**Background**

Pipe fabricators and plant maintenance crews butt-weld 2 inch steel pipe in places where the pipe can't be turned. Hand welds vary round the joint, and a welder often can't reach the back. They need an orbital TIG welding head with an open arc. It travels round a pipe fixed at both ends and lays several passes with filler wire. About 150 heads a year will be made.

The maker builds welding equipment. It has a general machine shop, sheet-metal work, joining and assembly, and outside suppliers for castings, forgings, mouldings, printed parts, gears, heat treatment and finishing.

**Goals**

- Weld pipe of 60.3 mm diameter and 2.9 mm wall, lying or upright, with at least one full turn per pass.
- Travel at up to 220 mm/min, measured on the pipe.
- Move the arc 15 mm along the pipe under power at 20 mm/s, for weaving and seam correction together.
- Adjust the arc gap under power over 10 mm.
- Let the welder set the torch 8° either way across the joint and 12° either way along it.
- Feed 0.8 mm wire at up to 2,300 mm/min from a 1 kg spool on the head (D100 to EN ISO 544, 16 mm bore, 45 mm wide).
- Go on and off the pipe without tools; a part that stays on the pipe may be fixed there with hand tools beforehand.

**Constraints**

- Hoses aside, nothing stands more than 90 mm off the pipe's surface, 260 mm behind the electrode, or 12 mm ahead of it with the torch upright.
- The head weighs at most 4 kg without wire and any part that stays on the pipe.
- The torch carries 200 A. The arc is started by high-frequency pulses of up to 10 kV.
- The existing controller supplies 24 V DC for motors, cooling water at 4 bar and argon at 0.2 bar, through one bundle of hoses and cables.
- The head must not run down the pipe when power fails.
- It works among spatter, heat and grinding dust.

---

**What the pipe and the space allow**

The head weighs about 3.6 kg, and a full spool adds 1.07 kg, so 46 N travels round the pipe. Even if all of it hung 80 mm from the axis, it would ask for 46 × 0.08 = 3.7 N m. Hose drag and rolling friction come on top, so I size the travel drive for 8 N m.

The 90 mm of radial room decides the layout. A 100 mm spool with its axis along the pipe is already too tall. With its axis radial it takes only its 45 mm width, and the spool's knob ends 76 mm off the pipe. The motors lie along the pipe for the same reason.

**A closed string of modules round a ring**

One option is a body clamped to the pipe, with a C-shaped gear turning inside it. At a 60 mm radius the mouth for the pipe takes 2 × asin(30.15/60) = 60° out of the gear. It then needs two pinions, and torch, slides and spool must still ride on the rotor. I clamp only a ring to the pipe and let the whole head drive round it.

The head is a loop: torch drive, size link, tractor, tensioner, clamping chain, feeder arm, and back to the torch drive. A 6 mm ball-lock pin opens the chain and a 25 mm knob tightens it, both by hand. Five flanged rollers of 17 mm tread run on the ring's 10 mm wide front rim. Their flanges leave 0.2 mm of play and hold the head along the pipe, also on an upright one.

The ring is turned from 420 stainless steel and split in halves, which are joined by keys and pins. Its 62.4 mm bore clears the pipe, and four M4 set screws centre it.

**Driving without slip**

A friction wheel on the 46.5 mm rim would need 8/0.0465 = 172 N of grip. At a friction of 0.15 that means pressing with 1.15 kN. I expect about 450 N from the hand-tight chain, so it would slip.

Instead, two lengths of 04C roller chain lie in the ring's groove as a pin gear of 40 pitches, and a 10-tooth sprocket meshes from outside. The motor's 2.2 N m and 6 rpm become 8.8 N m and 9°/s before losses. I rate the axis at 8 N m and 8°/s, which is 253 mm/min on the pipe.

The 1,000:1 planetary gearbox can be driven from its output side, so I don't count on it to hold the head when power fails. A brake behind the motor does that: springs close it, and 24 V keeps it open. Even 8 N m on the ring come to only 8/4/1,000 = 2 mN m at the motor's shaft, and the brake holds 10. It makes the motor 14 mm longer, which the tractor's housing has room for.

The front rim leaves no room for a bearing ahead of the sprocket, so it overhangs two 688 bearings. Its tooth force is 8/0.0405 = 198 N, at 12.25 mm from the front bearing, and the bearings stand 10 mm apart. The front one takes 198 × 22.25/10 = 440 N. At the drive's 12 N m peak that becomes 660 N, more than the roughly 600 N a 688 carries at rest, so the bearings must be spread or the motor's current limited. To keep clamping force off the teeth, a 17 mm track roller beside the sprocket stands on the rim and sets the depth of mesh.

**Moving the arc along the pipe**

A screw of 1 mm lead would have to reverse at 1,200 rpm to weave at 20 mm/s. A cam of 20 mm lead needs only 60 rpm. It moves a 16 mm hollow shaft through 17 mm, in two dry bushes behind a felt wiper. The moving parts weigh about 1 kg, or 10 N on an upright pipe. For 45 N the cam needs 45 × 20/2π = 143 N mm plus friction, and the motor gives 250.

**Holding the arc gap from behind**

A 48 mm motor standing on the slide's end plate, 84 mm from the axis, would end 102 mm off the pipe. So the gap motor stays in the drive housing. It turns a splined shaft inside the hollow one, and a pinion of 4.5 mm pitch radius moves a rack on the steel slide. The motor's 300 N mm give 300/4.5 = 67 N, and I rate the axis at 50 N. A spring pushes the slide toward the pipe and keeps the gears on one flank.

The slide travels 12 mm in and 1 mm out. At 9 mm in, the tip stands 1.8 mm off the root of the weld preparation. Two clamped joints give 10° of tilt and 15° of lead each way.

**Feeding the wire**

The wire motor lies along the pipe and turns a radial drum through mitre gears. A sprung roller presses the wire into the drum's V groove, 16.35 mm from its axis. The rated 0.55 N m gives 0.55/0.01635 = 34 N. I expect to need 15 to 20 N, still to be tested.

The spool mount swings out for changing. The spool weighs on its pivot with 10.5 N × 44 mm = 0.46 N m, and disc springs hold the mount by 1.4 N m of friction.

**Current, water and the starting pulse**

At 200 A a 6 mm² copper rope makes 200² × 0.0175/6 = 117 W per metre, so it runs inside the water return hose. A copper core carries the gas lens. It is silver-soldered into a brass sleeve, and water flows round it in a 4 mm groove.

The pulse goes to the electrode. A 6 mm plate of insulating laminate carries the torch, and a phenolic jacket with a 1.45 mm wall covers the live sleeve. Epoxy closes the joint between them, which would otherwise be an air path to the bracket. The steel band round the ceramic cup is earthed and only helps the arc to start.

**Pieces for 150 heads a year**

Housings are milled from 6061 aluminium and anodised black. Castings would still need every bearing seat and dowel hole machined. Cutters set the inside corner radii. Shafts, rollers and pins are turned. Chain plates and lock links are laser-cut from 304 sheet and reamed. Cam, sprocket, slide and rack are 42CrMo4 steel, because they carry line contact or sliding. Motors, bearings, chain, gas lens, cup, collet and connectors are bought.

**Hoses, assembly and service**

One sheath is clipped to the tractor's rear. Gas and return hoses run in grooves along the tractor, held by two covers, then through a braided loop to the torch. Supply water passes through a drilled way in the drive housing. The control plug feeds the tractor, and a harness goes on to a small board in the drive. On site the hoses are wound round the pipe first and unwind as the head travels.

The drive is built from its front plate backwards, and the slide is added in front. The tractor joins it through the size link, then feeder, chain, spool mount and torch follow. The rear cover comes off with three screws for access to the board. The torch is changed together with its hoses, because these are crimped on.

**Check against the brief**

- Pipe: met for 60.3 mm. On an upright pipe the roller flanges carry the head, and how steadily it runs there is to be tested.
- Travel speed: met, 253 mm/min. Full turn: met, if the hoses are wound on first; they allow a few turns only.
- Arc movement along the pipe: met, 17 mm at 25 mm/s.
- Arc-gap range: met, 13 mm, of which 11.8 mm lie clear of the weld root.
- Torch angles: met, the joints turn 10° and 15° each way. Some settings lift the tip by more than the 3 mm of slide travel left at the root pass, and the electrode must then be set further out in its collet.
- Wire speed: met, 152°/s at 16.35 mm gives 2,600 mm/min. Spool: met, the mount takes the D100.
- On and off without tools: met with lock pin and knob. The ring itself needs hexagon keys.
- Radial room: met, about 81 of 90 mm at full tilt and lead.
- Length: met, 237 of 260 mm behind the electrode with stroke and tilt fully forward, and 10.7 of 12 mm ahead of it with the torch upright.
- Mass: not shown yet. The estimated 3.6 kg and 0.2 kg of hose loop make 3.8 of the 4 kg allowed, so the first head must be weighed.
- 24 V and one bundle: met, all four motors and the brake take 24 V and one sheath brings every line. The encoders and the potentiometer also need 5 V from the controller, which the maker has yet to confirm; otherwise a converter must be added.
- 200 A, 10 kV starting, water at 4 bar, argon flow, and work among spatter, heat and dust: to be tested.
- Holding without power: met, the travel motor's brake closes when power fails and holds 10 mN m, against 2 mN m with the full 8 N m on the ring. On an upright pipe the ring's four set screws must hold 265 N of drive and 51 N of weight. At a friction of 0.15 that takes 270/0.15/4 = 450 N on each, and their tightening torque is still to be set.

Some weak spots stay open. The sprocket is overhung. The knob has no torque limiter, and needs one so that its pull can't overload the depth roller, rated 950 N. Weave and seam correction share one stroke with 2 mm to spare, so the ring must be set carefully, at 60 mm from the joint for an upright torch. At the stroke's rear end the slide base passes the ring by only 1 mm, and needs a scraper against spatter, which isn't in the model yet.

design.py (build123d, millimetres) builds the pieces and their assembly, and ends with product, the parts list, where each made piece names the folder of its shop programs. Its other words: bodies: what moves as one, the first standing still; joins: how the copies of a body hold; joints: a tree, each at 0 in the pose drawn; stops: copies that meet at the end of a range; couples: gears, screws, belts and cables; followers: pushed along until they touch; springs: their two ends; cables: drawn only; order: each copy with the way it comes from, and how far; show: about six seconds of the product at work; stands: false if it is held, hung or bolted down; mounted: what a wall, door or bench holds; yearly: how many are made in a year; spec: the ratings, loads, sizes and flows of such a product; drives: what moves each axis; tools: tool points with their payload. Part 1 of 5:

FILE: design.py
"""Open-arc orbital TIG welding head on its guide ring, for 60.3 mm pipe.

The head is a closed string of modules round the ring. Each module has a frame on the pipe's axis, in the plane
of the ring's near face: X is clockwise along the ring, Y points away from the pipe, Z points ahead to the joint.
Housings and plates have that frame as their datum; turned and repeated pieces have their own.
"""

from functools import cache
from math import acos, asin, atan2, cos, degrees, dist, hypot, pi, radians, sin, tan

from build123d import *


RIGHT, LEFT, OUT, IN, AHEAD, BACK = (1, 0, 0), (-1, 0, 0), (0, 1, 0), (0, -1, 0), (0, 0, 1), (0, 0, -1)
CUT = Mode.SUBTRACT
COMMON = Mode.INTERSECT


def polar(radius, angle, about=(0, 0)):
    """The point at that angle, clockwise from +Y."""
    return about[0] + radius * sin(radians(angle)), about[1] + radius * cos(radians(angle))


def carried(point, source, target):
    """A point of the module at the angle source, in the frame of the module at the angle target."""
    return polar(hypot(*point), degrees(atan2(*point)) + source - target)


# ---- Standard sizes
PITCH = {2: 0.4, 2.5: 0.45, 3: 0.5, 4: 0.7, 5: 0.8, 6: 1, 8: 1.25, 10: 1.5}  # ISO 261 coarse
CLEARANCE = {2: 2.4, 2.5: 2.9, 3: 3.4, 4: 4.5, 5: 5.5, 6: 6.4}  # ISO 273
CAP_HEAD = {2: (3.8, 1.5), 2.5: (4.5, 2), 3: (5.5, 2.5), 4: (7, 3), 5: (8.5, 4)}  # ISO 4762: head, key
COUNTERBORE = {d: head + 0.5 for d, (head, _) in CAP_HEAD.items()}  # the head has no less room than the shank
BUTTON_HEAD = {2.5: (4.7, 1.4, 1.5), 3: (5.7, 1.65, 2), 4: (7.6, 2.2, 2.5)}  # ISO 7380: head, height, key
SUNK_HEAD = 2.24  # ISO 10642: head over thread
E_CLIP = {2.3: (6, 0.6), 4: (9, 0.7)}  # DIN 6799 by groove: outside, thickness
BEARINGS = {684: (4, 5.6, 9, 4), 685: (5, 6.9, 11, 5), 687: (7, 9.4, 14, 5), 688: (8, 10.6, 16, 5)}  # bore, land, outside, width
SMALL_BUSH = 3, 4.5, 3  # ISO 3547, lined with PTFE
SMALL_WASHER = 3.2, 7, 0.5  # ISO 7089 M3
LEAD_IN = 0.3
SLOT_W, SLOT_DEPTH = 1.6, 1.5  # for a screwdriver
DOWEL_D, SMALL_DOWEL_D = 3, 2
PIN_D = 5  # hinge and roller pins
PIN_PLAY = 0.03  # comes off the pin
TIGHT = 0.006  # k5 on a journal, N7 in a seat
PRESS = 0.02  # pins: on the pin, or off the reamer
DRIVE_FIT = 0.03  # turned seats that carry load by their grip alone
SLIP = 0.02  # on the reamer, where a piece comes off its dowels or a pin or bearing is bonded
SEAL_RING = 5.1, 8, 0.5  # under the M5 fittings; polyamide seats long before brass yields

# ---- Pipe and guide ring
PIPE_D, PIPE_WALL = 60.3, 2.9  # 2 inch pipe, EN 10220
AXIS_HEIGHT = 80
PIPE_ENDS = -335, 113
JOINT_Z = 60
RING_BORE_R, BOSS_R, RIM_R, GROOVE_R, REAR_RIM_R = 31.2, 42, 46.5, 37.4, 44.5
RIM_FRONT, RIM_BACK, GROOVE_BACK, RING_BACK = -2, -12, -20.5, -24.5
TRACK_Z = (RIM_FRONT + RIM_BACK) / 2
RING_SPLIT = 0.1  # half the gap between the halves
KEY_T, KEY_HALF, KEY_IN, KEY_R, KEY_FRONT = 3, 12.5, 35, RIM_R - 0.3, -5.6
KEY_SLOT_W, KEY_SLOT_DEPTH, KEY_SLOT_IN = 3.2, KEY_HALF + 0.5, KEY_IN - 2
KEY_DOWEL, KEY_SCREW, KEY_SCREW_SEAT = (5, 38.2), (9.5, 37.7), 3.2
KEY_DOWEL_D, KEY_DOWEL_L, KEY_PIN_END = 2.5, 10, RIM_BACK + 0.5  # both pins pass the key and enter the wall behind it
LOCATING_D, LOCATING_L, LOCATING_SOCKET = 2.4, 5, (1.5, 1.8)  # the locating screw's pin, thread and hexagon
REGISTER, REGISTER_L = (34.3, RING_BACK / 2), 10  # a dowel across each split keeps the two halves of the track in line
JACK_ANGLES, JACK_L = (45, 135), 12  # M4 set screws that centre the ring on the pipe
CHAIN_PITCH, CHAIN_LINKS, CHAIN_PIN, CHAIN_BUSH_BORE = 6.35, 40, 2.31, 2.34  # ISO 606 04C
CHAIN_ROLLER, CHAIN_INNER, CHAIN_PLATE_T, CHAIN_PLATE_H, CHAIN_WIDTH = 3.3, 3.1, 0.8, 6, 7.9
CHAIN_STEP = 360 / CHAIN_LINKS
CHAIN_R = CHAIN_PITCH / 2 / sin(radians(CHAIN_STEP / 2))
CHAIN_Z = (RIM_BACK + GROOVE_BACK) / 2
CHAIN_JOINTS = [polar(CHAIN_R, CHAIN_STEP * (k + 0.5)) for k in range(CHAIN_LINKS // 2)]  # of one ring half
ANCHORS, ANCHOR_L = [CHAIN_JOINTS[0], CHAIN_JOINTS[-1]], 14  # pins of the duplex chain, through the end bushes

# ---- Where the modules stand, clockwise from the top
DRIVE_ANGLE, TRACTOR_ANGLE, FEEDER_ANGLE, SPOOL_ANGLE, TENSION_ANGLE = 40, 139.5, -26, -108, -165

# ---- Rollers and clamping chain
TREAD_D, TREAD_W, FLANGE_D, ROLLER_W = 17, 10.2, 20, 13
ROLLER_RIB, RIB_BORE = 3, 12.5  # between the two bearings
ROLLER_R = RIM_R + TREAD_D / 2
FLANGE_OF_SLEEVE = 9, 0.5  # bears on the inner ring only
GAP = ROLLER_W / 2 + FLANGE_OF_SLEEVE[1]  # half a roller's length over its sleeves
FORK_GAP = GAP + 0.05  # half the room between its cheeks
CHEEK = GAP + 2  # half the width of an inner link
PLATE_IN, PLATE_T, PLATE_R, LINK_EYE = CHEEK + 0.15, 3, 8.5, 5.05
PLATE_OUT = PLATE_IN + PLATE_T
LINK_PITCH, WAIST_W, WAIST_R = 31.75, 9.5, 14
LINK_ANGLE = 2 * degrees(asin(LINK_PITCH / 2 / ROLLER_R))
ARM_ROLLER_ANGLE, MID_ROLLER_ANGLE = -49, -102.5
LOCK_R = RIM_R + BEARINGS[688][2] / 2  # two bearings carry the lock pin on the rim
LOCK_ANGLE = ARM_ROLLER_ANGLE - degrees(acos((ROLLER_R ** 2 + LOCK_R ** 2 - LINK_PITCH ** 2) / (2 * ROLLER_R * LOCK_R)))
END_ROLLER_ANGLE = MID_ROLLER_ANGLE - LINK_ANGLE
ROLLER_ANGLES = 63, 115, ARM_ROLLER_ANGLE, MID_ROLLER_ANGLE, END_ROLLER_ANGLE
LOCK_AT = polar(LOCK_R, LOCK_ANGLE)
LOCK_LINK_PITCH = dist(LOCK_AT, polar(ROLLER_R, MID_ROLLER_ANGLE))
LOCK_PIN_D, LOCK_BARREL_R, LOCK_CHEEK_R, LOCK_LINK_T, LOCK_COLLAR = 6, 7, 7.5, 2, (10, 1)
LOCK_BORE = 6.05  # the bush closes when its links are pressed on, and the pin must still slide by hand
DETENT_WIRE, DETENT_Z = 1, -2 * PLATE_OUT - 0.55
ROLLER_ROOM = FLANGE_D / 2 + 0.6
HINGE_SHANK, HINGE_THREAD, HINGE_HEAD = 24.5, 7, (10, 4)
LATCH_HEAD, LATCH_PILOT = (9, 2.5), 2.5
HINGE_PILOT = 7  # reamed seat of the shank under a roller
HINGE_PIN_L, PIN_HEAD = 33, (7.5, 1.5)

# ---- Tensioner
SCREW_Y = 65
YOKE_PIN = -31, SCREW_Y
YOKE_BLOCK, YOKE_Y, YOKE_Z = (-13.8, 10), (56, 76), (-25.8, 6)
YOKE_BOSS_R, YOKE_BOSS_FRONT, YOKE_STRAP_FRONT = 6, -8.2, -20
KNOB_D, KNOB_T, TENSION_ROD_L = 25, 7, 65
FORK_PIN = polar(ROLLER_R, END_ROLLER_ANGLE - TENSION_ANGLE)
FORK_BRIDGE, FORK_Y, FORK_EYE_R = (12, 21), (57, 74), 6
FORK_IN, FORK_OUT, FORK_REAR = PLATE_OUT + 0.1, PLATE_OUT + 2.6, PLATE_OUT + 8.1
TENSION_GUIDES, TENSION_GUIDE_L = [(69, -8), (69, 8)], 32  # two pins take the chain's moment off the stud

# ---- Torch drive housing
HOUSING = 78, 34, 44, 17, 2  # outer radius, inner face, right side, radius of the left end, corner radius
CAVITY = 75.5, 44, 35.5, 13, 6.5  # the same for the room inside
FRONT_SECTION = *HOUSING[:2], 48, HOUSING[3], 0.5  # wider at the right, round the link's pins and under the outlet
FRONT_Z, SHELL_FRONT, SHELL_BACK, COVER_BACK = -27, -36, -136, -146
SPIGOT_H, SPIGOT_PLAY = 2, 0.1
DECK_Z = SHELL_FRONT - SPIGOT_H  # the face that the mechanism stands on
STEP_Z = TRACK_Z - GAP
LINK_BOSS_X, LINK_BOSS_Y = 33.5, 37
STEP = [(-60, 53), (-21, 53, 5), (-15, 47.5, 5), (8, 47.5, 20), (20, 43.5, 20), (LINK_BOSS_X, LINK_BOSS_Y), (60, LINK_BOSS_Y), (60, 90), (-60, 90)]
RELIEF, RELIEF_DEPTH = [*STEP[:3], (-5, STEP[2][1], 4.1), (-12, 38, 20), (-24, 30), (-60, 30)], 2  # under the feeder arm
LUG_X, LUG_Y, LUG_FRONT, LUG_WEB_X = -27, 53, 9, -31
ARM_HINGE = -38, 61.5
LINK_HINGE, LINK_DOWEL, LINK_DOWEL_D = (39, 52), (41, 42), 4
DRIVE_ROLLER = polar(ROLLER_R, ROLLER_ANGLES[0] - DRIVE_ANGLE)
SHELL_SCREWS, SHELL_SCREW_SEAT = [(-42, 44), (-16, 39), (39.5, 61)], -31
LINK_PIN, LINK_PIN_D, LINK_PIN_L = SHELL_SCREWS[2], 6, 16  # enters that screw's counterbore
LINK_PIN_WELL = 5.9  # that counterbore clears the head, and leaves stock for the reamer at its mouth
WATERWAY, WATERWAY_D, OUTLET_Z = (0, 39), 5, -32
BANJO_D, BANJO_L, BANJO_THREAD, BANJO_TURN = 9, 9, 5, 220  # the outlet swivels on a hollow screw, so its hose never has to turn
BANJO_GRIP = BANJO_L + 2 * SEAL_RING[2]
PLUG_SEAT, PLUG_HEAD, PLUG_THREAD = (8.5, 1.5), (8, 1.5), 3.5  # sunk, to pass the ring by 2
SEAL_SEAT = 8, 0.75  # for an O-ring 6 x 1
COVER_FLOOR, COVER_RIM = -144.5, 2
GROMMETS, GROMMET_D, GROMMET_LIP, LEAD_D = [(26, 55), (-29, 57)], 8, 1.5, 3.5  # a JST SH plug passes the hole end on
SLIT = 0.2  # grommets and bush are slit, and go round the finished lead
BOARD_AT, BOARD_SIZE, BOARD_Z = (-1.5, 59), (42, 20, 1.6), -141.5
BOARD_HOLES = [(-17.5, -5.5), (17.5, -5.5)]
CONNECTORS, CONNECTOR_H = {"harness": (5.5, -5.5), "wire motor": (-8.5, -5.5), "weave": (-9, 6), "potentiometer": (0, 6), "gap": (9, 6)}, 4.3  # JST SH

# ---- Weave
WEAVE_AT, WEAVE_STROKE = (0, 59), 17
SHAFT_D, SHAFT_END_D, SHAFT_FLANGE = 16, 14, (24, 3)
BUSH_D, BUSH_L = 18, 10  # ISO 3547
CARRIAGE_Z, CARRIAGE_T, CARRIAGE_R = -54, 10, 11.5
CARRIAGE_FRONT, CARRIAGE_BACK = CARRIAGE_Z + CARRIAGE_T / 2, CARRIAGE_Z - CARRIAGE_T / 2
FRONT_STOP, REAR_STOP = CARRIAGE_FRONT + WEAVE_STROKE / 2, CARRIAGE_BACK - WEAVE_STROKE / 2
WIPER_T, WIPER_R, FELT = 3.5, 11.5, (20, 2)
WIPER_SCREWS = [polar(14.5, angle, WEAVE_AT) for angle in (55, 235)]
CAM_AT, CAM_D, CAM_L, CAM_LEAD, CAM_GROOVE = (-23, 59), 20, 28, 20, (7.5, 3)
CAM_HUB, CAM_SCREW_Z = (12, 7), -17.5
FOLLOWER_D, FOLLOWER_W, FOLLOWER_COLLAR, FOLLOWER_STUD, FOLLOWER_FACE = 5, 3, 0.7, 4.5, -12  # needle cam follower
TYRE_PLAY, TYRE_CROWN = 0.12, 0.02  # the groove is screw-cut, not milled, and a tyre fits the follower to its flanks
TYRE_Z = FOLLOWER_COLLAR + 0.05, FOLLOWER_COLLAR + FOLLOWER_W
PILLARS, PILLAR_D, PILLAR_SPIGOT = [(-11, 49), (-11, 70), (30, 51)], 6, (5, 6)  # the first guides the carriage
CARRIAGE_BUSH_D, CARRIAGE_EYE_R = 7, 4.7
PLATE_FRONT, PLATE_BACK = -76, -82  # motor plate
POT_X, POT_Y, POT_L, POT_PIN_Y = (13, 20), (44.7, 52.7), 32, 49.5
POT_SCREWS, POT_FOOT_T = [(23.3, 47), (23.3, 51.5)], 2
POT_WIRE_WAY, POT_WIRE_D = (9.5, 48), 4

# ---- Arc gap
MODULE, PRESSURE_ANGLE, BACKLASH = 0.5, 20, 0.05
PINION_TEETH, GEAR_TEETH, GEAR_W = 18, 34, 5
PINION_R = MODULE * PINION_TEETH / 2
GAP_MOTOR_AT = WEAVE_AT[0] + MODULE * GEAR_TEETH, WEAVE_AT[1]
GEAR_BACK = PLATE_FRONT + 0.5
SPLINE_MODULE, SPLINE_TEETH, SPLINE_Z = 0.3, 14, (-90, -66)  # involute spline
GAP_RANGE = -12, 1  # the root pass is welded at -9
BASE_X, BASE_Y, BASE_BACK, BASE_FRONT = (-26, 11), (36, 81), 9.5, 17.5
BASE_PILOT, PILOT_RELIEF = (14, 2), 0.2  # the pilot only centres the base, which seats on the flange
BASE_SCREWS = [polar(9.6, angle, WEAVE_AT) for angle in (30, 150)]
SLIDE_X, GUIDE_Y = sum(BASE_X) / 2, sum(BASE_Y) / 2
GUIDE_W, GUIDE_H, GUIDE_LEG, WING_T, SLIDE_PLAY = 13, 13, 6, 6, 0.05
GUIDE_SCREWS, GUIDE_DOWELS, GIB_SCREWS, GIB_PINS = ([(x, -y), (x, y)] for x, y in ((3, 19), (3, 14), (9, 8), (8.5, 20)))
GUIDE_DOWEL_IN, GIB_T, GIB_ROOM, GIB_SCREW_L = 10, 1.5, 0.1, 8
REBATE = WING_T + GIB_T + GIB_ROOM
SLIDE_Y, NECK_W = (45.5, BASE_Y[1] - GAP_RANGE[1]), 10
RACK_BACK_X, RACK_Y, RACK_T = -13, (51, 77), 4.6
RACK_SCREWS = [(-9.5, 56), (-9.5, 72)]
GAP_SPRING_AT, GAP_SPRING_BORE, GAP_SPRING_Y, SPRING_ROD_L = (-4.8, 21), 4.8, 48, 30  # 8 to 15 N toward the pipe keep the gears on one flank
CHANNEL_X, CHANNEL_FLOOR = (-14, -2.5), 12.5
END_PLATE_T, END_SCREWS, END_NOTCH = 3, [(-18, 13.5), (3, 13.5)], 6

# ---- Torch mount; the torch frame stands on the lead screw and leans by the lead angle
TILT_Y, TILT_Z, TILT_R = 64, 42, 6
TILT_BLOCK_X, TILT_BLOCK_TOP, TILT_BLOCK_IN = (-26.5, SLIDE_X), 78.5, TILT_Y - 5
SHIELD_X, SHIELD_Z, SHIELD_T = (TILT_BLOCK_X[0], -12.5), (35.5, 47.5), 1.5
SHIELD_SCREWS = [(x, z) for x in (-24, -15) for z in (37.5, 45.5)]
LEAD_AT, LEAD_ANGLE = (-14, 73.5), 4
BRACKET_X, BRACKET_Y, BRACKET_Z = (-17, 5.5), (-8, 14.5), (50, 60)
SHELF_Y, SHELF_X, SHELF_Z, SHELF_BEVEL = 9, (BRACKET_X[0], 27), (38, 46.5), 7
BRACKET_RIB = -6, 18.5  # right side and top of the stiffening rib
SPARE_TAPPING = 1, 7
TORCH_X, TORCH_Y = 17, BRACKET_Y[1]
INSULATOR_X, INSULATOR_Z, INSULATOR_T = (7, 31), (39, 70), 6
INSULATOR_SCREWS = [(12, 42.5), (22, 42.5)]

# ---- Torch; Z runs outward from the insulator's underside
CORE_D, CORE_L, NECK_D, NECK_L, NECK_RELIEF, NUT_SPIGOT = 15, 15, 10, 7.5, 1.5, 13
SLEEVE_D, JACKET_D, JACKET_L, JACKET_END, JACKET_EDGE = 18, 21, 17, 13, 1.5
RIM_BOND = 0.1  # epoxy between the jacket's rim and the insulator shuts the live sleeve off from the bracket
PORT_FACE, TUBE_TURN = 15, 25
PORT_BOSS, PORT_BOSS_R = ((-8, 8), (-14, -1.6)), 2.5  # carries the three tubes and the boot
GAS_PORT, WATER_PORTS, SENSE_CUP = (0, -4.5), [(4.3, -10.3), (-4.3, -10.3)], (0, -12)  # water in, then water out with the current
TUBE_D, TUBE_SOCKET, TUBE_BORE, GAS_BORE, TUBE_NECK_L, BARB_L, FERRULE_L = 4, (4.1, 4), 2.2, 1.8, 5.5, 3, 3.5
TUBE_L = TUBE_NECK_L + BARB_L
TUBE_STEMS = 1, 6, 11  # gas, water, power: the longest is crimped first, so the pliers find only bare stems beside each ferrule
ROPE_D, BARREL_D, BARREL_L, CROSS_HOLE_Z = 3.3, 4.2, 6, TUBE_STEMS[2] + TUBE_L + 1.7  # crimp barrel of the 6 mm2 conductor
POWER_TUBE_L = TUBE_STEMS[2] + TUBE_L + 3.5 + BARREL_L
GAS_HOSE, WATER_HOSE, POWER_HOSE, HOSE_WALL, FERRULE_WALL = 5, 6, 7, 1, 0.2  # outside
BOOT_WALL, BOOT_END = 1, 36  # from inside the jacket to past the last ferrule
TIE_WIRE, TIE_X = 0.6, 14
CAP_SEAL_SEAT, CAP_SEAL_GROOVE, NUT_FLATS = (6.2, 4), (5.3, 6.8), 15  # for an O-ring 4.5 x 1 and a spanner
WATER_GROOVE, GROOVE_CUTTER, GROOVE_START = (11, 4), 10, 42  # root and width; it leaves a dam between the ports
CAP_TRAVEL = 2  # left in hand when the stem meets the collet
CAP_FOOT, CAP_D, CAP_H, STEM_HEAD = NECK_L + CAP_TRAVEL, 11, 4.5, (8, 2.5)
NUT_TOP, CAP_WELL = CAP_FOOT + 0.5, CAP_D + 0.3  # the cap sinks into the nut, which hides the stem
LENS_STUD, LENS_D, LENS_END = 8, 14, -30
LENS_ROOM = LENS_D + 0.5  # the jacket clears the gas lens, which seats on the cooled core alone
GASKET_D, GASKET_T, CUP_D, CUP_L = 21, 3.5, 20.2, 20
COLLET_D, COLLET_Z = 4.8, (-20, -1.5)
GAS_ROOM_TOP = COLLET_Z[1] - CAP_TRAVEL
ELECTRODE_D, ELECTRODE_TIP, ELECTRODE_L = 2.4, -47.5, 50
CLIP_T, CLIP_W, CLIP_ARC, CLIP_Z = 0.6, 8, 250, -30.5
CLIP_FREE = 25  # the band is rolled so many degrees further than it sits, and holds on the cup with about 20 N
CLIP_R, COLLET_BORE = CUP_D / 2 - 0.1, ELECTRODE_D - 0.1  # both are drawn closer than what they grip
TERMINAL_L, TERMINAL_FLANGE = 6, (4.5, 1)  # ISO 13918 PT, M3
EYELET_D, EYELET_T, EYELET_REACH, EYELET_BARREL, EYELET_SLEEVE = 8, 0.8, 6.5, (2.1, 3.3, 4.5), (3.3, 4.3, 9)  # of the band's earth lead
EARTH_D = 2  # 0.5 mm2 in silicone

# ---- Nozzle adjuster, in the torch frame
FRAME_X, FRAME_Y, FRAME_Z, FRAME_LEG_TOP = (-27, -6), (-12.5, 4), (47, 64), -1
HEIGHT_SCREW, HEIGHT_RANGE = (-11.2, -2), 2
BAR_T, BAR_R, BAR_Y, BAR_KNEE = 4.5, 4.5, (-9, -2), 49
BAR_SEAT_X, BAR_NOTCH_Z = FRAME_X[0] - 1.5, 41  # the bar is notched for the spring
BAR_SCREWS, FRAME_SCREW = [(-5, 55.3), (-5, 60.7)], (-24.7, -10.2)
THUMB_Y, THUMB_Z, THUMB_WHEEL, THUMB_WHEEL_X, THUMB_TURNS, THUMB_HOLE_R = -22, 35, (13, 3.5), -34.5, 2.2, 4.7
LEVER_X, LEVER_Z, LEVER_T, LEVER_TAIL = -21, 52, 5.9, (-21.5, -19)
LEVER_TOP, LEVER_FACE = FRAME_Y[0] - 0.05, 56
SHOULDER_D, SHOULDER_L, SHOULDER_THREAD = 4, 6, 7  # shoulder screw with an M3 end
HOLDER_AT, NOZZLE_ANGLE, NOZZLE_DROP, NOZZLE_REACH = (-5, -15.5), 27, 7.7, 20
NOZZLE_D, NOZZLE_L, HOLDER_H, HOLDER_BOSS_H, NOZZLE_SCREW_X = 4, 35, 13, 9, 3.5
NOZZLE_TAPER, NOZZLE_SEAM, LINER_END = (-3, -9), (-28, -28.5), -7.5  # from the tip
WIRE_D = 0.8

# ---- Tractor
SPROCKET_TEETH, SPROCKET_TIP_R, SPROCKET_W = 10, 12.7, 2.8
TOOTH_PLAY, ROOT_ROOM, FLANK_TURNS = 0.04, 0.15, (9, 16, 25, 36, 48)  # the flank is the rollers' envelope over these turns of the sprocket
SPROCKET_R = CHAIN_R * SPROCKET_TEETH / CHAIN_LINKS
SPROCKET_AT = 0, CHAIN_R + SPROCKET_R
TRACTOR_HALF, TRACTOR_IN, TRACTOR_OUT = 26, 34.5, 82
TRACTOR_SECTION = [(-TRACTOR_HALF, TRACTOR_IN, 4), (TRACTOR_HALF, TRACTOR_IN, 4), (TRACTOR_HALF, TRACTOR_OUT, 3), (-18, TRACTOR_OUT, 3), (-TRACTOR_HALF, 74, 3)]
NOSE_FRONT, NOSE_FACE, NOSE_BACK, TRACTOR_BACK = -8, -26, -48, -152
RING_ROOM, SPROCKET_ROOM = RIM_R + 1, 14
TRACTOR_ROLLER = polar(ROLLER_R, ROLLER_ANGLES[1] - TRACTOR_ANGLE)
TRACTOR_DOWELS, TRACTOR_DOWEL_L = [(-20.5, 65), (-16.5, 77)], 20
EAR_AT, EAR_R, EAR_T = carried(YOKE_PIN, TENSION_ANGLE, TRACTOR_ANGLE), 7, 7
HOSE_X, HOSE_GROOVES = (3, 12), ((7.6, GAS_HOSE - 0.6), (7.8, POWER_HOSE - 0.8))  # the covers squeeze each hose
EARTH_LANE, GAS_LANE, SENSE_LANE = (-2.75, 1.1), (0.7, 0), (3.25, 1.65)  # from the middle of the first groove
EARTH_IN_SHEATH = -3.3, 3.5
PLATE_SCREWS = [(-1, 69), (20, 68)]
DEPTH_AT, DEPTH_LAND, DEPTH_W, DEPTH_PIN_L = (0, ROLLER_R), 8.2, 7, 14  # a track roller on the rim, beside the sprocket, sets the depth of the mesh
DEPTH_SHIM = PIN_D, 10, 0.5  # DIN 988
DEPTH_GAP = DEPTH_W / 2 + DEPTH_SHIM[2]
DEPTH_FORK = (-10, 10), (BOSS_R, ROLLER_R + TREAD_D / 2 + 0.6), (TRACK_Z - DEPTH_GAP - 0.05, TRACK_Z + DEPTH_GAP + 0.05)
NOSE_SCREWS, NOSE_SCREW_SEAT = [(-19, 39.5), (19, 39.5), (-11, 73)], -41
NOSE_DOWELS, NOSE_DOWEL_PLAY = [(20, 57), (-20, 59)], 0.05  # the housing carries no bearing, and slips over both pins
BEARING_SPACER_T, TONGUE_W, TONGUE_LEAD, SPROCKET_END = 5, 3, 0.5, -45
SPROCKET_SEATS = NOSE_FACE - 5, NOSE_FACE - 10 - BEARING_SPACER_T
SPACER_SCREW_Z = SPROCKET_SEATS[0] - BEARING_SPACER_T / 2
SPROCKET_JOURNAL, SPROCKET_BORE = BEARINGS[688][0] + TIGHT, BEARINGS[688][2] + 0.01  # k5 and H7
MOTOR_BORE = 29
SOCKET_AT, SOCKET_D, SOCKET_Z, SOCKET_L = polar(23.3, -45, SPROCKET_AT), 16, -127, 13
PLUG_ROOM = [(-30, 43.2), (-1, 72.2, 6.1), (-1, 90), (-30, 90)]  # the rear corner is open, for two fingers on the plug's sleeve
HARNESS_Y, HARNESS_Z, HARNESS_BUSH = 63, -116, (8, 4)
HOSE_SCREW_X, CLAMP_Z, HOSE_COVER_Z, PVC_T = (-3.5, 19.5), (-17,), (-84, -120), 3
SHEATH_D = 15
SHEATH_END_D, BREAKOUT_Z = 12, -202  # control cable and water supply leave the sheath here, and it is bound down on the other two hoses
P_CLIP_W, P_CLIP_T, P_CLIP_LINER, P_CLIP_BEND, P_CLIP_SCREW, P_CLIP_END = 12, 0.8, 1.5, 1.5, 13, 18.5
P_CLIP_SEAT_X, P_CLIP_SEAT_Y, P_CLIP_SEAT_Z, P_CLIP_SEAT_R = -3, 71, -128, 6.1  # a step at the grooves' end sinks the clip, so that the sheath leaves along the pipe
P_CLIP_RISE = P_CLIP_T + P_CLIP_LINER + SHEATH_END_D / 2
SHEATH_X, SHEATH_Y, SHEATH_Z = TRACTOR_HALF - P_CLIP_END, P_CLIP_SEAT_Y + P_CLIP_RISE, TRACTOR_BACK + P_CLIP_W / 2
BREAKOUT_Y = SHEATH_Y - (SHEATH_D - SHEATH_END_D) / 2
CAP_SPIGOT = 7
SIZE_LINK_T = 4
SIZE_LINK = [(33.5, 68, 3), (33.5, 42, 3), (47, 7.5, 3), (89, -5, 5), (64, 51, 15), (46.5, 66, 6)]
SIZE_LINK_HOLES = [((55.5, 45), 6), ((59, 36.5), 3)]

# ---- Wire feeder
ARM_PIN = carried(ARM_HINGE, DRIVE_ANGLE, FEEDER_ANGLE)
ARM_ROLLER = polar(ROLLER_R, ARM_ROLLER_ANGLE - FEEDER_ANGLE)
ARM_TOP, ARM_END, ARM_END_R = 66, (-37.3, 58), 8
ARM_FRONT, ARM_BACK = TRACK_Z + CHEEK, TRACK_Z - CHEEK
ARM_SCREWS, ARM_TOP_SCREW = [(-7, 60.7), (1.8, 54.7)], (27, TRACK_Z)
DRUM_X, DRUM_Z, DRUM_D, DRUM_Y, DRUM_T = -12, -38, 33, 66.8, 6
DRUM_SCREW_R, DRUM_HUB = 6.5, (19, 3)
V_ANGLE, V_FLOOR, WIRE_PROUD = 24, 0.4, 0.25  # the drum's groove
WIRE_Y, WIRE_X = DRUM_Y + 2.7, DRUM_X - (DRUM_D - WIRE_D) / 2 - WIRE_PROUD
CASE_HALF, CASE_IN, CASE_FRONT, CASE_BACK = 15, 36.5, -29, -60
CASE_POCKET, CASE_FLOOR = (25.4, 41.5, 61.2), -55  # width, from, to
WIRE_MOTOR_Y = 54
DRUM_FLANGE, FLANGE_ROOM, DRUM_BUSH_Y = (10.3, 1), 12, 38.7  # a flanged bearing locates the drum's shaft, and its tail floats in a bush
DRUM_FLAT = 42.5 - DRUM_Y, 46.5 - DRUM_Y  # for the mitre gear's set screw
LID_T, LID_SCREWS, GREASE_SCREW = 2, [(-23, 39), (-1, 39), (-23, 63.6)], (40, -56.5)
BEVEL_MODULE, BEVEL_TEETH, BEVEL_BACK, BEVEL_SCREW_Z = 0.8, 16, 12, -9.8
BEAM_PIVOT, BEAM_X, BEAM_Z, BEAM_T = (1, -12), (-39.5, 22), (-19, -8), 5.9
PIVOT_L, PIVOT_PROUD, PIVOT_THREAD = 12, 6.1, 6  # the beam turns on a dowel that is pressed into the arm; the screw only keeps it on
BEAM_LEG = -34.5, -33  # its inner face and its end
BEAM_SPRING_X, BEAM_SPRING_Y, BEAM_SPRING_BORE, BEAM_SPRING_L, TAIL_SEAT = 17, ARM_TOP + 5.1, 8.2, 15, 6  # 157 N at most, which pinch the wire with 97
TAIL_X, TAIL_TOP, POST_R, POST_Z = 2 * BEAM_SPRING_X - BEAM_X[1], BEAM_SPRING_Y + 5, 7, (-36, -21)
PRESSURE_THREAD, PRESSURE_HEAD = (10, 8, 1), (14, 3)  # DIN 908: diameter, length, pitch; its collar seats on the post and limits the pinch
CONDUIT_D, CONDUIT_SCREW_Z = 3.5, -13.5
SHOE_Y, SHOE_BACK, SHOE_SCREW_Z, INLET_SCREW_Z = (66.3, 73.3), -54, -28, -51
INLET_BOSS = 5, 1.3  # the screw's head seats on it when its tip has squeezed the conduit, and before the wire is pinched
PINCH_D, PINCH_W, PINCH_PIN_HEAD = 9, SMALL_BUSH[2], (4.5, 0.7)  # a solid, hardened roller on a bush
PINCH_X = DRUM_X - (DRUM_D + PINCH_D) / 2
PINCH_ROOM = [(middle - half, middle + half) for middle, half in ((PINCH_X, PINCH_D / 2 + 0.4), (WIRE_Y, PINCH_W / 2 + 0.1), (DRUM_Z, PINCH_D / 2 + 1))]
PINCH_GROOVE = SHOE_Y[0] - WIRE_Y - 0.75, SHOE_Y[0] - WIRE_Y - 0.05
MOTOR_CAP_D, MOTOR_CAP_Z, MOTOR_LEAD_Z = 35, (-142, -109), -122

# ---- Spool mount
SPOOL_Z, SPOOL_D, SPOOL_W, SPOOL_BORE, SPOOL_Y, COIL_D = -78, 100, 45, 16, 40.5, 93  # EN ISO 544 D100
SWING_AT, SWING_ROOT = (42, 76), carried(ARM_END, FEEDER_ANGLE, SPOOL_ANGLE)
SWING_FRONT, SWING_T, STANDOFF_D, STANDOFF_WASHER = -36, 6, 12, 1.6
SWING_SHOULDER, SWING_HEAD = (8, 16), (13, 3)  # low-head shoulder screw, M6
DISC_SPRING, DISC_FITTED, DISCS = (8.2, 16, 0.9), 1, 4  # DIN 2093 A, 1.25 free, in series: 970 N, and 1.4 N m of friction on the block
SWING_SHIM = 8, 14, 0.5  # DIN 988, at each end of the stack; picked to squeeze it by 1 mm
SWING_STACK = DISCS * DISC_FITTED + 2 * SWING_SHIM[2]
STOP_PIN_D, STOP_PIN_L, STOP_PIN_IN, STOP_R, STOP_ANGLE, STOP_LUG_R = 4, 20, 6, 10.5, 250, 2.5
STOP_PIN = polar(STOP_R, STOP_ANGLE, SWING_AT)
STOP_LUG = polar(STOP_R, STOP_ANGLE - degrees(acos((STANDOFF_D / 2 - STOP_LUG_R) / STOP_R) - acos((STANDOFF_D + STOP_PIN_D) / 2 / STOP_R)), SWING_AT)
BLOCK_X, BLOCK_Y, BLOCK_Z = (11, 49.5), (68.5, 86.5), (-26, -17)
SPOOL_ARM_T, SPOOL_ARM_END = 5, -129
SPOOL_ARM_SCREWS, GUARD_SCREWS = [(15, -21.5), (24, -21.5)], (-22, -13)
SPOOL_ARM = [(28, BLOCK_Z[1], 1), (BLOCK_X[0], BLOCK_Z[1], 1), (-26.5, SPOOL_ARM_END, 1), (-8, SPOOL_ARM_END, 1), (28, BLOCK_Z[0], 10)]
GUARD_X, GUARD_Y, GUARD_T = (-46, 36), (36, 80), 2
DRAG_GAP = 2  # room of the wave spring

# ---- Gear motors: diameter, gearbox, motor, encoder, boss, bolt circle, shaft, shaft length
SMALL_MOTOR = 22, 23, 25, 0, 10, 17, 4, 16
TRAVEL_MOTOR = 28, 36, 27, 21, 14, 22, 6, 8  # a brake takes 14 of the encoder's 21
WIRE_MOTOR = 30, 24, 32, 14, 14, 20, 4, 17.5
TRAVEL_SOCKET, WIRE_SOCKET = ((-2, 2), (-5, 0), 8), ((9, 13.5), (0.5, 4.5), 6)  # JST ZH: Y, Z from the encoder's end, ways


# ---------------------------------------------------------------- Sketches and features

def level(z):
    return Plane.XY.offset(z)


def above(y):
    """A sketch plane in X and Z at that Y; it extrudes toward the pipe."""
    return Plane.XZ.offset(-y)


def beside(x):
    """A sketch plane in Y and Z at that X."""
    return Plane.YZ.offset(x)


def at_z(z, spots):
    return [(x, y, z) for x, y in spots]


def at_y(y, spots):
    return [(x, y, z) for x, z in spots]


def at_x(x, spots):
    return [(x, y, z) for y, z in spots]


def facing(spot, way):
    """The place at spot whose Z points that way."""
    way = Vector(way)
    return Location(Plane(spot, x_dir=way.cross(Vector(AHEAD)) if abs(way.Z) < 0.9 else RIGHT, z_dir=way))


def close_bends(bends, mode):
    """Adds the face that runs through bends (start, middle, end), joined by straight lines."""
    edges = []
    for (start, middle, end), following in zip(bends, bends[1:] + bends[:1]):
        if (end - start).length > 1e-6:
            edges.append(Edge.make_three_point_arc(start, middle, end))
        if (following[0] - end).length > 1e-6:
            edges.append(Edge.make_line(end, following[0]))
    face = Face(Wire(edges))
    add(face if face.normal_at().Z > 0 else -face, mode=mode)


def outline(corners, mode=Mode.ADD):
    """A polygon of corners (x, y) or (x, y, radius)."""
    points, bends = [Vector(c[0], c[1]) for c in corners], []
    for k, (point, corner) in enumerate(zip(points, corners)):
        radius = corner[2] if len(corner) > 2 else 0
        before, after = (points[k - 1] - point).normalized(), (points[(k + 1) % len(points)] - point).normalized()
        half = acos(max(-1, min(1, before.dot(after)))) / 2
        middle = point + (before + after).normalized() * (radius / sin(half) - radius) if radius else point
        bends.append((point + before * radius / tan(half), middle, point + after * radius / tan(half)))
    close_bends(bends, mode)


def belt(circles, mode=Mode.ADD):
    """The outline of a belt laid anticlockwise round circles (x, y, radius); a negative radius is a hollow."""
    normals = [atan2(b[1] - a[1], b[0] - a[0]) - acos((a[2] - b[2]) / hypot(b[0] - a[0], b[1] - a[1])) for a, b in zip(circles, circles[1:] + circles[:1])]
    bends = []
    for (x, y, radius), start, end in zip(circles, normals[-1:] + normals, normals):
        turn = (end - start) % (2 * pi) if radius >= 0 else -((start - end) % (2 * pi))
        bends.append(tuple(Vector(x + radius * cos(start + turn * f), y + radius * sin(start + turn * f)) for f in (0, 0.5, 1)))
    close_bends(bends, mode)


def window(xs, ys, radius=0, mode=Mode.ADD):
    outline([(xs[0], ys[0], radius), (xs[1], ys[0], radius), (xs[1], ys[1], radius), (xs[0], ys[1], radius)], mode)


def disc(centre, radius, mode=Mode.ADD):
    with Locations(centre):
        Circle(radius, mode=mode)


def blend(sketch, radius):
    """Rounds the sketch's inside corners for the cutter."""
    face = sketch.sketch_local.face()
    share = lambda corner: sum(face.is_inside(Vector(corner) + Vector(polar(0.05, 10 * k + 1))) for k in range(36))
    fillet([corner for corner in face.vertices() if share(corner) > 19], radius)


def block(xs, ys, zs, mode=Mode.ADD):
    with Locations((sum(xs) / 2, sum(ys) / 2, sum(zs) / 2)):
        Box(abs(xs[1] - xs[0]), abs(ys[1] - ys[0]), abs(zs[1] - zs[0]), mode=mode)


def half_section(corners):
    """The points (radius, z) of a half section given as (diameter, z) or (diameter, z, chamfer)."""
    points, section = [Vector(c[0] / 2, c[1]) for c in corners], []
    for k, (point, corner) in enumerate(zip(points, corners)):
        neighbours = points[k - 1], points[(k + 1) % len(points)]
        section += [point + (n - point).normalized() * corner[2] for n in neighbours] if len(corner) > 2 else [point]
    return [(p.X, p.Y) for p in section]


def spun(corners):
    return Solid.revolve(Face(Wire.make_polygon([(r, 0, z) for r, z in half_section(corners)])), 360, Axis.Z)


def turned(corners):
    """Revolves the half section about Z."""
    add(spun(corners))


def hole(kind, spots, way, d, depth, through=False, head=None, lead=0, pitch=None):
    """Cuts holes whose mouths lie at spots and face that way; head is a counterbore (diameter, depth)."""
    mouth = [(0, 0), (head[0], 0), (head[0], -head[1]), (d, -head[1])] if head else [(0, 0), (d + 2 * lead, 0), (d, -lead)] if lead else [(0, 0), (d, 0)]
    floor = [(d, -depth), (0, -depth)]
    if not through and kind != "bored":
        pilot, extra = {"tapped": (d - (pitch or 0), 2 * (pitch or 0)), "reamed": (d - 0.2, 0.6), "drilled": (d, 0)}[kind]
        floor = [(d, -depth), *([(pilot, -depth), (pilot, -depth - extra)] if extra else []), (0, -depth - extra - pilot / 2 / tan(radians(70)))]
    with Locations(*[facing(spot, way) for spot in spots]):
        add(spun(mouth + floor), mode=CUT)


def drilled(spots, way, d, depth, through=True):
    hole("drilled", spots, way, d, depth, through)


def reamed(spots, way, d, depth, through=True):
    hole("reamed", spots, way, d, depth, through, lead=LEAD_IN)


def dowelled(spots, way, depth, through=False, d=DOWEL_D):
    """The tight seat of a dowel."""
    reamed(spots, way, d - PRESS, depth, through)


def bored(spots, way, d, depth, through=False):
    """A flat-bottomed seat."""
    hole("bored", spots, way, d, depth, through, lead=LEAD_IN)


def tapped(spots, way, d, depth, through=False, pitch=None):
    hole("tapped", spots, way, d, depth, through, pitch=pitch or PITCH[d])


def cleared(spots, way, screw, depth, counterbore=0):
    hole("drilled", spots, way, CLEARANCE[screw], depth, True, head=(COUNTERBORE[screw], counterbore) if counterbore else None)


def countersunk(spots, way, screw, depth):
    hole("drilled", spots, way, CLEARANCE[screw], depth, True, lead=(SUNK_HEAD * screw - CLEARANCE[screw]) / 2)


def flank(module, teeth, thinner, root, tip):
    """Three points (radius, half angle) on an involute tooth's flank, from root to tip."""
    pitch = module * teeth / 2
    base = pitch * cos(radians(PRESSURE_ANGLE))
    involute = lambda r: tan(acos(min(base / r, 1))) - acos(min(base / r, 1))
    low = max(root, base)
    return [(r, (pi * module / 2 - thinner) / 2 / pitch + involute(pitch) - involute(r)) for r in (low, (low + tip) / 2, tip)]


def gear_outline(module, teeth, thinner=BACKLASH, dedendum=1.25, grow=0, mode=Mode.ADD):
    """An involute gear with a tooth on +X."""
    root, tip = module * (teeth / 2 - dedendum) + grow, module * (teeth / 2 + 1) + grow
    side, bends = flank(module, teeth, thinner, root, tip), []
    for k in range(teeth):
        point = lambda r, a: Vector(r * cos(2 * pi * k / teeth + a), r * sin(2 * pi * k / teeth + a))
        bends += [(point(root, -side[0][1]),) * 3, tuple(point(r, -a) for r, a in side), tuple(point(r, a) for r, a in side[::-1]), (point(root, side[0][1]),) * 3]
    close_bends(bends, mode)


def screw_slot(top, depth=SLOT_DEPTH, width=SLOT_W):
    block((-20, 20), (-width / 2, width / 2), (top - depth, top), CUT)


def thread(male, d, start, end, pitch=None):
    """An entry of a piece's "threads"; start and end are points, or heights on its Z axis."""
    ends = [p if isinstance(p, tuple) else (0, 0, p) for p in (start, end)]
    return {"male": male, "d": d, "pitch": pitch or PITCH[d], "from": ends[0], "to": ends[1]}


# ---------------------------------------------------------------- Standard and bought parts

def hexagon_socket(top, key, depth):
    with BuildSketch(level(top)) as socket:
        RegularPolygon(key / 2, 6, major_radius=False)
    extrude(socket.sketch, -depth, mode=CUT)


@cache
def cap_screw(d, length):
    head, key = CAP_HEAD[d]
    with BuildPart() as screw:
        turned([(0, d), (head, d, 0.1 * d), (head, 0), (d, 0), (d, -length, 0.12 * d), (0, -length)])
        hexagon_socket(d, key, 0.55 * d)
    return screw.part


@cache
def button_screw(d, length):
    head, height, key = BUTTON_HEAD[d]
    with BuildPart() as screw:
        with BuildSketch(Plane.XZ):
            outline([(0, height), (0.33 * head, height, 0.3 * head), (head / 2, 0.15 * height), (head / 2, 0), (d / 2, 0), (d / 2, -length), (0, -length)])
        revolve(axis=Axis.Z)
        hexagon_socket(height, key, 0.7 * height)
    return screw.part


@cache
def sunk_screw(d, length):
    head = SUNK_HEAD * d
    with BuildPart() as screw:
        turned([(0, 0), (head, 0), (d, (d - head) / 2), (d, -length, 0.1 * d), (0, -length)])
        hexagon_socket(0, 2 * d / 3, 0.44 * d)
    return screw.part


@cache
def set_screw(d, length):
    with BuildPart() as screw:
        turned([(0, 0), (d, 0), (d, -length, 0.12 * d), (0, -length)])
        hexagon_socket(0, d / 2, 0.39 * length)
    return screw.part

def gib_screw():
    with BuildPart() as screw:
        turned([(0, 0), (4, 0, 0.3), (4, -GIB_SCREW_L, 0.5), (0, -GIB_SCREW_L)])
        screw_slot(0, depth=1.3, width=0.6)
    return screw.part


@cache
def dowel(d, length):
    with BuildPart() as pin:
        turned([(0, 0), (d, 0, 0.1 * d), (d, length, 0.1 * d), (0, length)])
    return pin.part


@cache
def ring(bore, outside, height):
    """Washers, bushes, and coil springs at their fitted length."""
    with BuildPart() as part:
        turned([(bore, 0), (outside, 0), (outside, height), (bore, height)])
    return part.part


def tension_rod():
    with BuildPart() as rod:
        turned([(0, 0), (6, 0, 0.6), (6, -TENSION_ROD_L, 0.6), (0, -TENSION_ROD_L)])
    return rod.part


def hexagon_nut(d, flats, height):
    with BuildPart() as nut:
        with BuildSketch():
            RegularPolygon(flats / 2, 6, major_radius=False)
            Circle(d / 2, mode=CUT)
        extrude(amount=height)
    return nut.part


@cache
def e_clip(groove):
    outside, thickness = E_CLIP[groove]
    with BuildPart() as clip:
        add(ring(groove, outside, thickness))
        block((0, outside), (-0.4 * groove, 0.4 * groove), (0, thickness), CUT)
    return clip.part


def inner_ring(number):
    bore, land, _, width = BEARINGS[number]
    return ring(bore, land, width)


def outer_ring(number):
    _, land, outside, width = BEARINGS[number]
    return ring(land + 0.4, outside, width)


def flanged_outer_ring():
    (_, land, outside, width), (flange, thickness) = BEARINGS[684], DRUM_FLANGE
    with BuildPart() as part:
        turned([(land + 0.4, 0), (outside, 0), (outside, width - thickness), (flange, width - thickness), (flange, width), (land + 0.4, width)])
    return part.part


def track_roller():
    """The thick outer ring, with its sunk seals."""
    side = DEPTH_W / 2
    half = [(DEPTH_LAND + 0.4, side - 0.4), (13, side - 0.4), (13, side), (TREAD_D, side, 0.3)]
    with BuildPart() as roller:
        turned(half + [(c[0], -c[1], *c[2:]) for c in half[::-1]])
    return roller.part


def o_ring(bore):
    with BuildPart() as seal:
        Torus(bore / 2 + 0.5, 0.5)
    return seal.part


def shoulder_screw():
    with BuildPart() as screw:
        turned([(0, SHOULDER_L + 3), (7, SHOULDER_L + 3, 0.3), (7, SHOULDER_L), (SHOULDER_D - PIN_PLAY, SHOULDER_L), (SHOULDER_D - PIN_PLAY, 0), (2.2, 0), (2.2, -1.5), (3, -1.5), (3, -SHOULDER_THREAD, 0.3), (0, -SHOULDER_THREAD)])
        hexagon_socket(SHOULDER_L + 3, 2, 1.5)
    return screw.part


def swing_screw():
    (d, length), (head, height) = SWING_SHOULDER, SWING_HEAD
    top = length + height
    with BuildPart() as screw:
        turned([(0, top), (head, top, 0.3), (head, length), (d - PIN_PLAY, length), (d - PIN_PLAY, 0), (4.6, 0), (4.6, -1), (6, -1), (6, -SWING_T - 1, 0.6), (0, -SWING_T - 1)])
        hexagon_socket(top, 4, 2.5)
    return screw.part


def pressure_screw():
    (d, length, pitch), (head, height) = PRESSURE_THREAD, PRESSURE_HEAD
    neck = d - 1.6 * pitch
    with BuildPart() as screw:
        turned([(0, height), (head, height, 0.5), (head, 0), (neck, 0), (neck, -1.5 * pitch), (d, -1.5 * pitch), (d, -length, 0.7), (0, -length)])
        hexagon_socket(height, 5, 5)
    return screw.part


def tapped_dowel():
    """Its tapped end lies on z = 0."""
    with BuildPart() as pin:
        turned([(3, 0), (PIN_D, 0, 0.2), (PIN_D, -PIVOT_L, 0.5), (0, -PIVOT_L), (0, -PIVOT_THREAD), (3, -PIVOT_THREAD)])
    return pin.part


def disc_spring():
    """At its fitted height; the outer edge stands on z = 0."""
    bore, outside, thickness = DISC_SPRING
    with BuildPart() as spring:
        turned([(outside, 0), (outside, thickness), (bore, DISC_FITTED), (bore, DISC_FITTED - thickness)])
    return spring.part


def follower_stud():
    """Its collar bears on z = 0; the roller runs on the pin above."""
    top = FOLLOWER_COLLAR + FOLLOWER_W
    with BuildPart() as stud:
        turned([(0, top), (2.5, top), (2.5, FOLLOWER_COLLAR), (4.5, FOLLOWER_COLLAR), (4.5, 0), (2.5, 0), (2.5, -FOLLOWER_STUD, 0.3), (0, -FOLLOWER_STUD)])
        hexagon_socket(top, 0.9, 1.5)
    return stud.part


def follower_roller():
    low, top = TYRE_Z
    with BuildPart() as roller:
        turned([(2.55, low), (FOLLOWER_D, low, 0.2), (FOLLOWER_D, top, 0.3), (2.55, top)])
    return roller.part


def p_clip_band():
    """The lower leg lies on z = 0, and the sheath runs along Y."""
    loop, bend = SHEATH_END_D / 2 + P_CLIP_LINER + P_CLIP_T / 2, P_CLIP_BEND + P_CLIP_T / 2
    centre, upper = loop + P_CLIP_T / 2, 1.5 * P_CLIP_T + 0.2
    fall = degrees(asin((centre - upper - bend) / (loop + bend)))
    knee = (loop + bend) * cos(radians(fall))
    with BuildPart() as band:
        with BuildLine(Plane.XZ) as path:
            Line((P_CLIP_END, P_CLIP_T / 2), (0, P_CLIP_T / 2))
            CenterArc((0, centre), loop, -90, -270 - fall)
            CenterArc((knee, upper + bend), bend, 180 - fall, 90 + fall)
            Line((knee, upper), (P_CLIP_END, upper))
        with BuildSketch(Plane((P_CLIP_END, 0, P_CLIP_T / 2), x_dir=OUT, z_dir=LEFT)):
            Rectangle(P_CLIP_W, P_CLIP_T)
        sweep(path=path.line)
        drilled([(P_CLIP_SCREW, 0, 3)], AHEAD, 5.3, 4)
        fillet(band.edges().filter_by(Axis.Z).group_by(Axis.X)[-1], 0.4 * P_CLIP_W)
    return band.part


def p_clip_liner():
    with BuildPart() as liner:
        with BuildSketch(Plane.YZ) as channel:
            window((-P_CLIP_W / 2 - 1.2, P_CLIP_W / 2 + 1.2), (-0.8, P_CLIP_T + P_CLIP_LINER))
            window((-P_CLIP_W / 2 - 0.05, P_CLIP_W / 2 + 0.05), (-0.05, P_CLIP_T + 0.05), mode=CUT)
            window((2 - P_CLIP_W / 2, P_CLIP_W / 2 - 2), (-1.1, 0.1), mode=CUT)
        extrude(amount=5.9)
        revolve(channel.sketch, Axis((0, 0, P_CLIP_RISE), OUT), 287)
        split(bisect_by=Plane.XY)
    return liner.part


def motor_screws(motor, angles):
    return [polar(motor[5] / 2, angle) for angle in angles]


def gear_motor(motor, angles, socket=None):
    """Planetary gearbox, motor, and encoder with its keyed socket; the front face lies on z = 0."""
    d, box, can, encoder, boss, _, shaft, _ = motor
    end = -box - can
    with BuildPart() as case:
        turned([(shaft + 0.1, 2), (boss - 0.04, 2, 0.3), (boss - 0.04, 0), (d, 0, 0.4), (d, -box, 0.3), (d - 1, -box), (d - 1, -box - 0.5), (d, -box - 0.5, 0.3), (d, end, 0.6), (0, end), (0, -5), (shaft + 0.1, -5)])
        if encoder:
            turned([(0, end), (0.7 * d, end), (0.7 * d, end - encoder, 1), (0, end - encoder)])
            block((-0.75 * socket[2], 0.75 * socket[2]), socket[0], [end - encoder + z for z in socket[1]])
        else:
            for side in (-1, 1):
                block((7 * side - 0.25, 7 * side + 0.25), (-1, 1), (end - 2, end))  # terminals
        bored(at_z(0, motor_screws(motor, angles)), AHEAD, 2.5, 5)
    return case.part


def motor_shaft(motor, tongue=False):
    d, length = motor[6:]
    with BuildPart() as shaft:
        turned([(0, -5), (d, -5), (d, length, 0.3), (0, length)])
        if tongue:
            for side in (-1, 1):
                block((side * (TONGUE_W - 0.06) / 2, side * d), (-d, d), (2.5, length), CUT)
        else:
            block((-d, d), (d / 2 - 0.5, d), (length - 9, length), CUT)  # flat for the set screw
    return shaft.part


def mitre_gear():
    """Straight bevel gear; the apex lies at the origin and the hub below it."""
    slope = radians(45)
    cone = BEVEL_MODULE * BEVEL_TEETH / 2 / sin(slope)
    face, root = 0.68, -1.25 * BEVEL_MODULE
    on_back_cone = lambda height, across=0: Vector((cone + height) * sin(slope), across, (height - cone) * cos(slope))
    side = flank(BEVEL_MODULE, 2 * cone / BEVEL_MODULE, 2 * BACKLASH, cone + root, cone + BEVEL_MODULE)
    side = [(root - 0.2, side[0][0] * sin(side[0][1])), *[(r * cos(a) - cone, r * sin(a)) for r, a in side]]
    heel = [on_back_cone(h, a) for h, a in side] + [on_back_cone(h, -a) for h, a in side[::-1]]
    tooth = Solid.make_loft([Wire.make_polygon([p * f for p in heel]) for f in (0.99, face + 0.01)], ruled=True)
    foot = on_back_cone(root)
    with BuildPart() as gear:
        turned([(4, face * foot.Z), (2 * face * foot.X, face * foot.Z), (2 * foot.X, foot.Z), (10, foot.Z - 0.6), (10, -BEVEL_BACK, 0.3), (4, -BEVEL_BACK)])
        with PolarLocations(0, BEVEL_TEETH):
            add(tooth)
        tapped([(0, 5, BEVEL_SCREW_Z)], OUT, 2.5, 4, through=True)
    return gear.part


def potentiometer():
    with BuildPart() as body:
        block(POT_X, POT_Y, (DECK_Z - POT_L, DECK_Z))
        block((POT_X[0], POT_X[1] + 6), (POT_Y[0], POT_Y[1] + 1), (DECK_Z - POT_FOOT_T, DECK_Z))
        block((POT_X[0], POT_X[1] - 2), (POT_PIN_Y - 1.55, POT_PIN_Y + 1.55), (CARRIAGE_Z - 11, CARRIAGE_Z + 11), CUT)
        cleared(at_z(DECK_Z, POT_SCREWS), AHEAD, 2, POT_FOOT_T)
    return body.part


BARB_TEETH = [*[(d, z) for z in (7, 10.5, 14) for d in (4, 4.8)], (3.8, 18), (2.5, 18)]


def hose_barb():
    with BuildPart() as barb:
        turned([(2.5, -4.5), (5, -4.5, 0.4), (5, 0), (7, 0), (7, 4), (4, 4), *BARB_TEETH])
        with BuildSketch():
            RegularPolygon(4, 6, major_radius=False)
            Circle(3, mode=CUT)
        extrude(amount=4)
    return barb.part


def banjo():
    """The barb points along +X."""
    middle = BANJO_L / 2
    with BuildPart() as body:
        turned([(5.1, 0), (BANJO_D, 0, 0.3), (BANJO_D, BANJO_L, 0.3), (5.1, BANJO_L), (5.1, middle + 2), (7, middle + 2), (7, middle - 2), (5.1, middle - 2)])
        drilled([(BANJO_D / 2, 0, middle)], RIGHT, 2.5, BANJO_D / 2)
        with Locations(facing((0, 0, middle), RIGHT)):
            turned([(2.5, 3.7), (4, 3.7), *BARB_TEETH])
    return body.part


def banjo_screw():
    end, middle = -BANJO_GRIP - BANJO_THREAD, -BANJO_GRIP / 2
    with BuildPart() as screw:
        turned([(0, 3), (8, 3, 0.5), (8, 0), (5, 0), (5, end, 0.4), (2.5, end), (2.5, middle + 1.5), (0, middle + 2)])
        drilled([(2.5, 0, middle)], RIGHT, 2.3, 5)
        screw_slot(3, width=1.2)
    return screw.part


def water_plug():
    d, height = PLUG_HEAD
    with BuildPart() as plug:
        turned([(0, height), (d, height, 0.5), (d, 0), (5, 0), (5, -PLUG_THREAD, 0.4), (0, -PLUG_THREAD)])
        screw_slot(height, depth=0.8)
    return plug.part


def grommet():
    wall, lip = COVER_FLOOR - COVER_BACK, GROMMET_D + 3
    with BuildPart() as part:
        turned([(5, -GROMMET_LIP), (lip, -GROMMET_LIP, 0.5), (lip, 0), (GROMMET_D, 0), (GROMMET_D, wall), (lip, wall), (lip, wall + GROMMET_LIP, 0.5), (5, wall + GROMMET_LIP)])
        block((-SLIT / 2, SLIT / 2), (-lip, 0), (-lip, lip), CUT)
    return part.part


def cable_tie():
    """Drawn shut round a lead; its head's side lies on z = 0."""
    head = -LEAD_D / 2 - 3.6, -LEAD_D / 2 - 0.05
    with BuildPart() as tie:
        with Locations((0, 0, 1.1)):
            add(ring(LEAD_D, LEAD_D + 2, 2.5))
        block((-4.75, 0.25), head, (0, 4.7))
        block((-3.25, -1.25), head, (0.8, 3.9), CUT)  # for the tail
    return tie.part


def harness_bush():
    d, length = HARNESS_BUSH
    with BuildPart() as bush:
        turned([(LEAD_D, 1), (d + 2, 1, 0.4), (d + 2, 0), (d, 0), (d, -length, 0.5), (LEAD_D, -length)])
        block((-SLIT / 2, SLIT / 2), (-d, 0), (-d, d), CUT)
    return bush.part


def control_socket():
    with BuildPart() as socket:
        turned([(0, 0), (SOCKET_D - 0.1, 0, 0.5), (SOCKET_D - 0.1, -SOCKET_L, 0.5), (11, -SOCKET_L), (11, -6), (0, -6)])
        block((-1, 1), (4.8, 6), (-SOCKET_L, -6))  # key
    return socket.part


def control_plug():
    with BuildPart() as plug:
        turned([(0, -6), (10.95, -6, 0.4), (10.95, -SOCKET_L), (14, -SOCKET_L, 0.5), (14, -24), (10, -33), (0, -33)])
        block((-1.05, 1.05), (4.75, 6), (-SOCKET_L, -6), CUT)  # keyway
    return plug.part


def lock_pin():
    """Ball lock pin; its shoulder lies on z = 0."""
    groove = [(d, DETENT_Z + side * DETENT_WIRE / 2) for d, side in ((LOCK_PIN_D - PIN_PLAY, 1), (3.8, 1), (3.8, -1), (LOCK_PIN_D - PIN_PLAY, -1))]
    with BuildPart() as pin:
        turned([(0, 25), (7, 25, 0.5), (7, 22.5), (9, 22.5), (9, 2), (11, 2, 0.5), (11, 0), (LOCK_PIN_D - PIN_PLAY, 0), *groove, (LOCK_PIN_D - PIN_PLAY, DETENT_Z - 4, 0.8), (0, DETENT_Z - 4)])
    return pin.part


def lock_detent():
    """The pin's two balls, which its button frees, are drawn as one open ring."""
    with BuildPart() as detent:
        Torus(LOCK_PIN_D / 2 - 0.1, DETENT_WIRE / 2)
        block((0, LOCK_PIN_D), (-1.4, 1.4), (-1, 1), CUT)
    return detent.part


def lock_handle():
    with BuildPart() as handle:
        turned([(9, 19), (16, 19), (20, 21), (20, 22.5, 0.3), (9, 22.5)])
        drilled([(*polar(7.8, 190), 22.5)], AHEAD, 1.8, 3.5)  # for a lanyard
    return handle.part


def pipe():
    rear, front = PIPE_ENDS
    bore = PIPE_D - 2 * PIPE_WALL
    with BuildPart() as part:
        turned([(bore, rear), (PIPE_D, rear, 1.5), (PIPE_D, JOINT_Z - 2.5), (PIPE_D - 3, JOINT_Z - 1), (PIPE_D - 3, JOINT_Z + 1), (PIPE_D, JOINT_Z + 2.5), (PIPE_D, front, 1.5), (bore, front)])
    return part.part
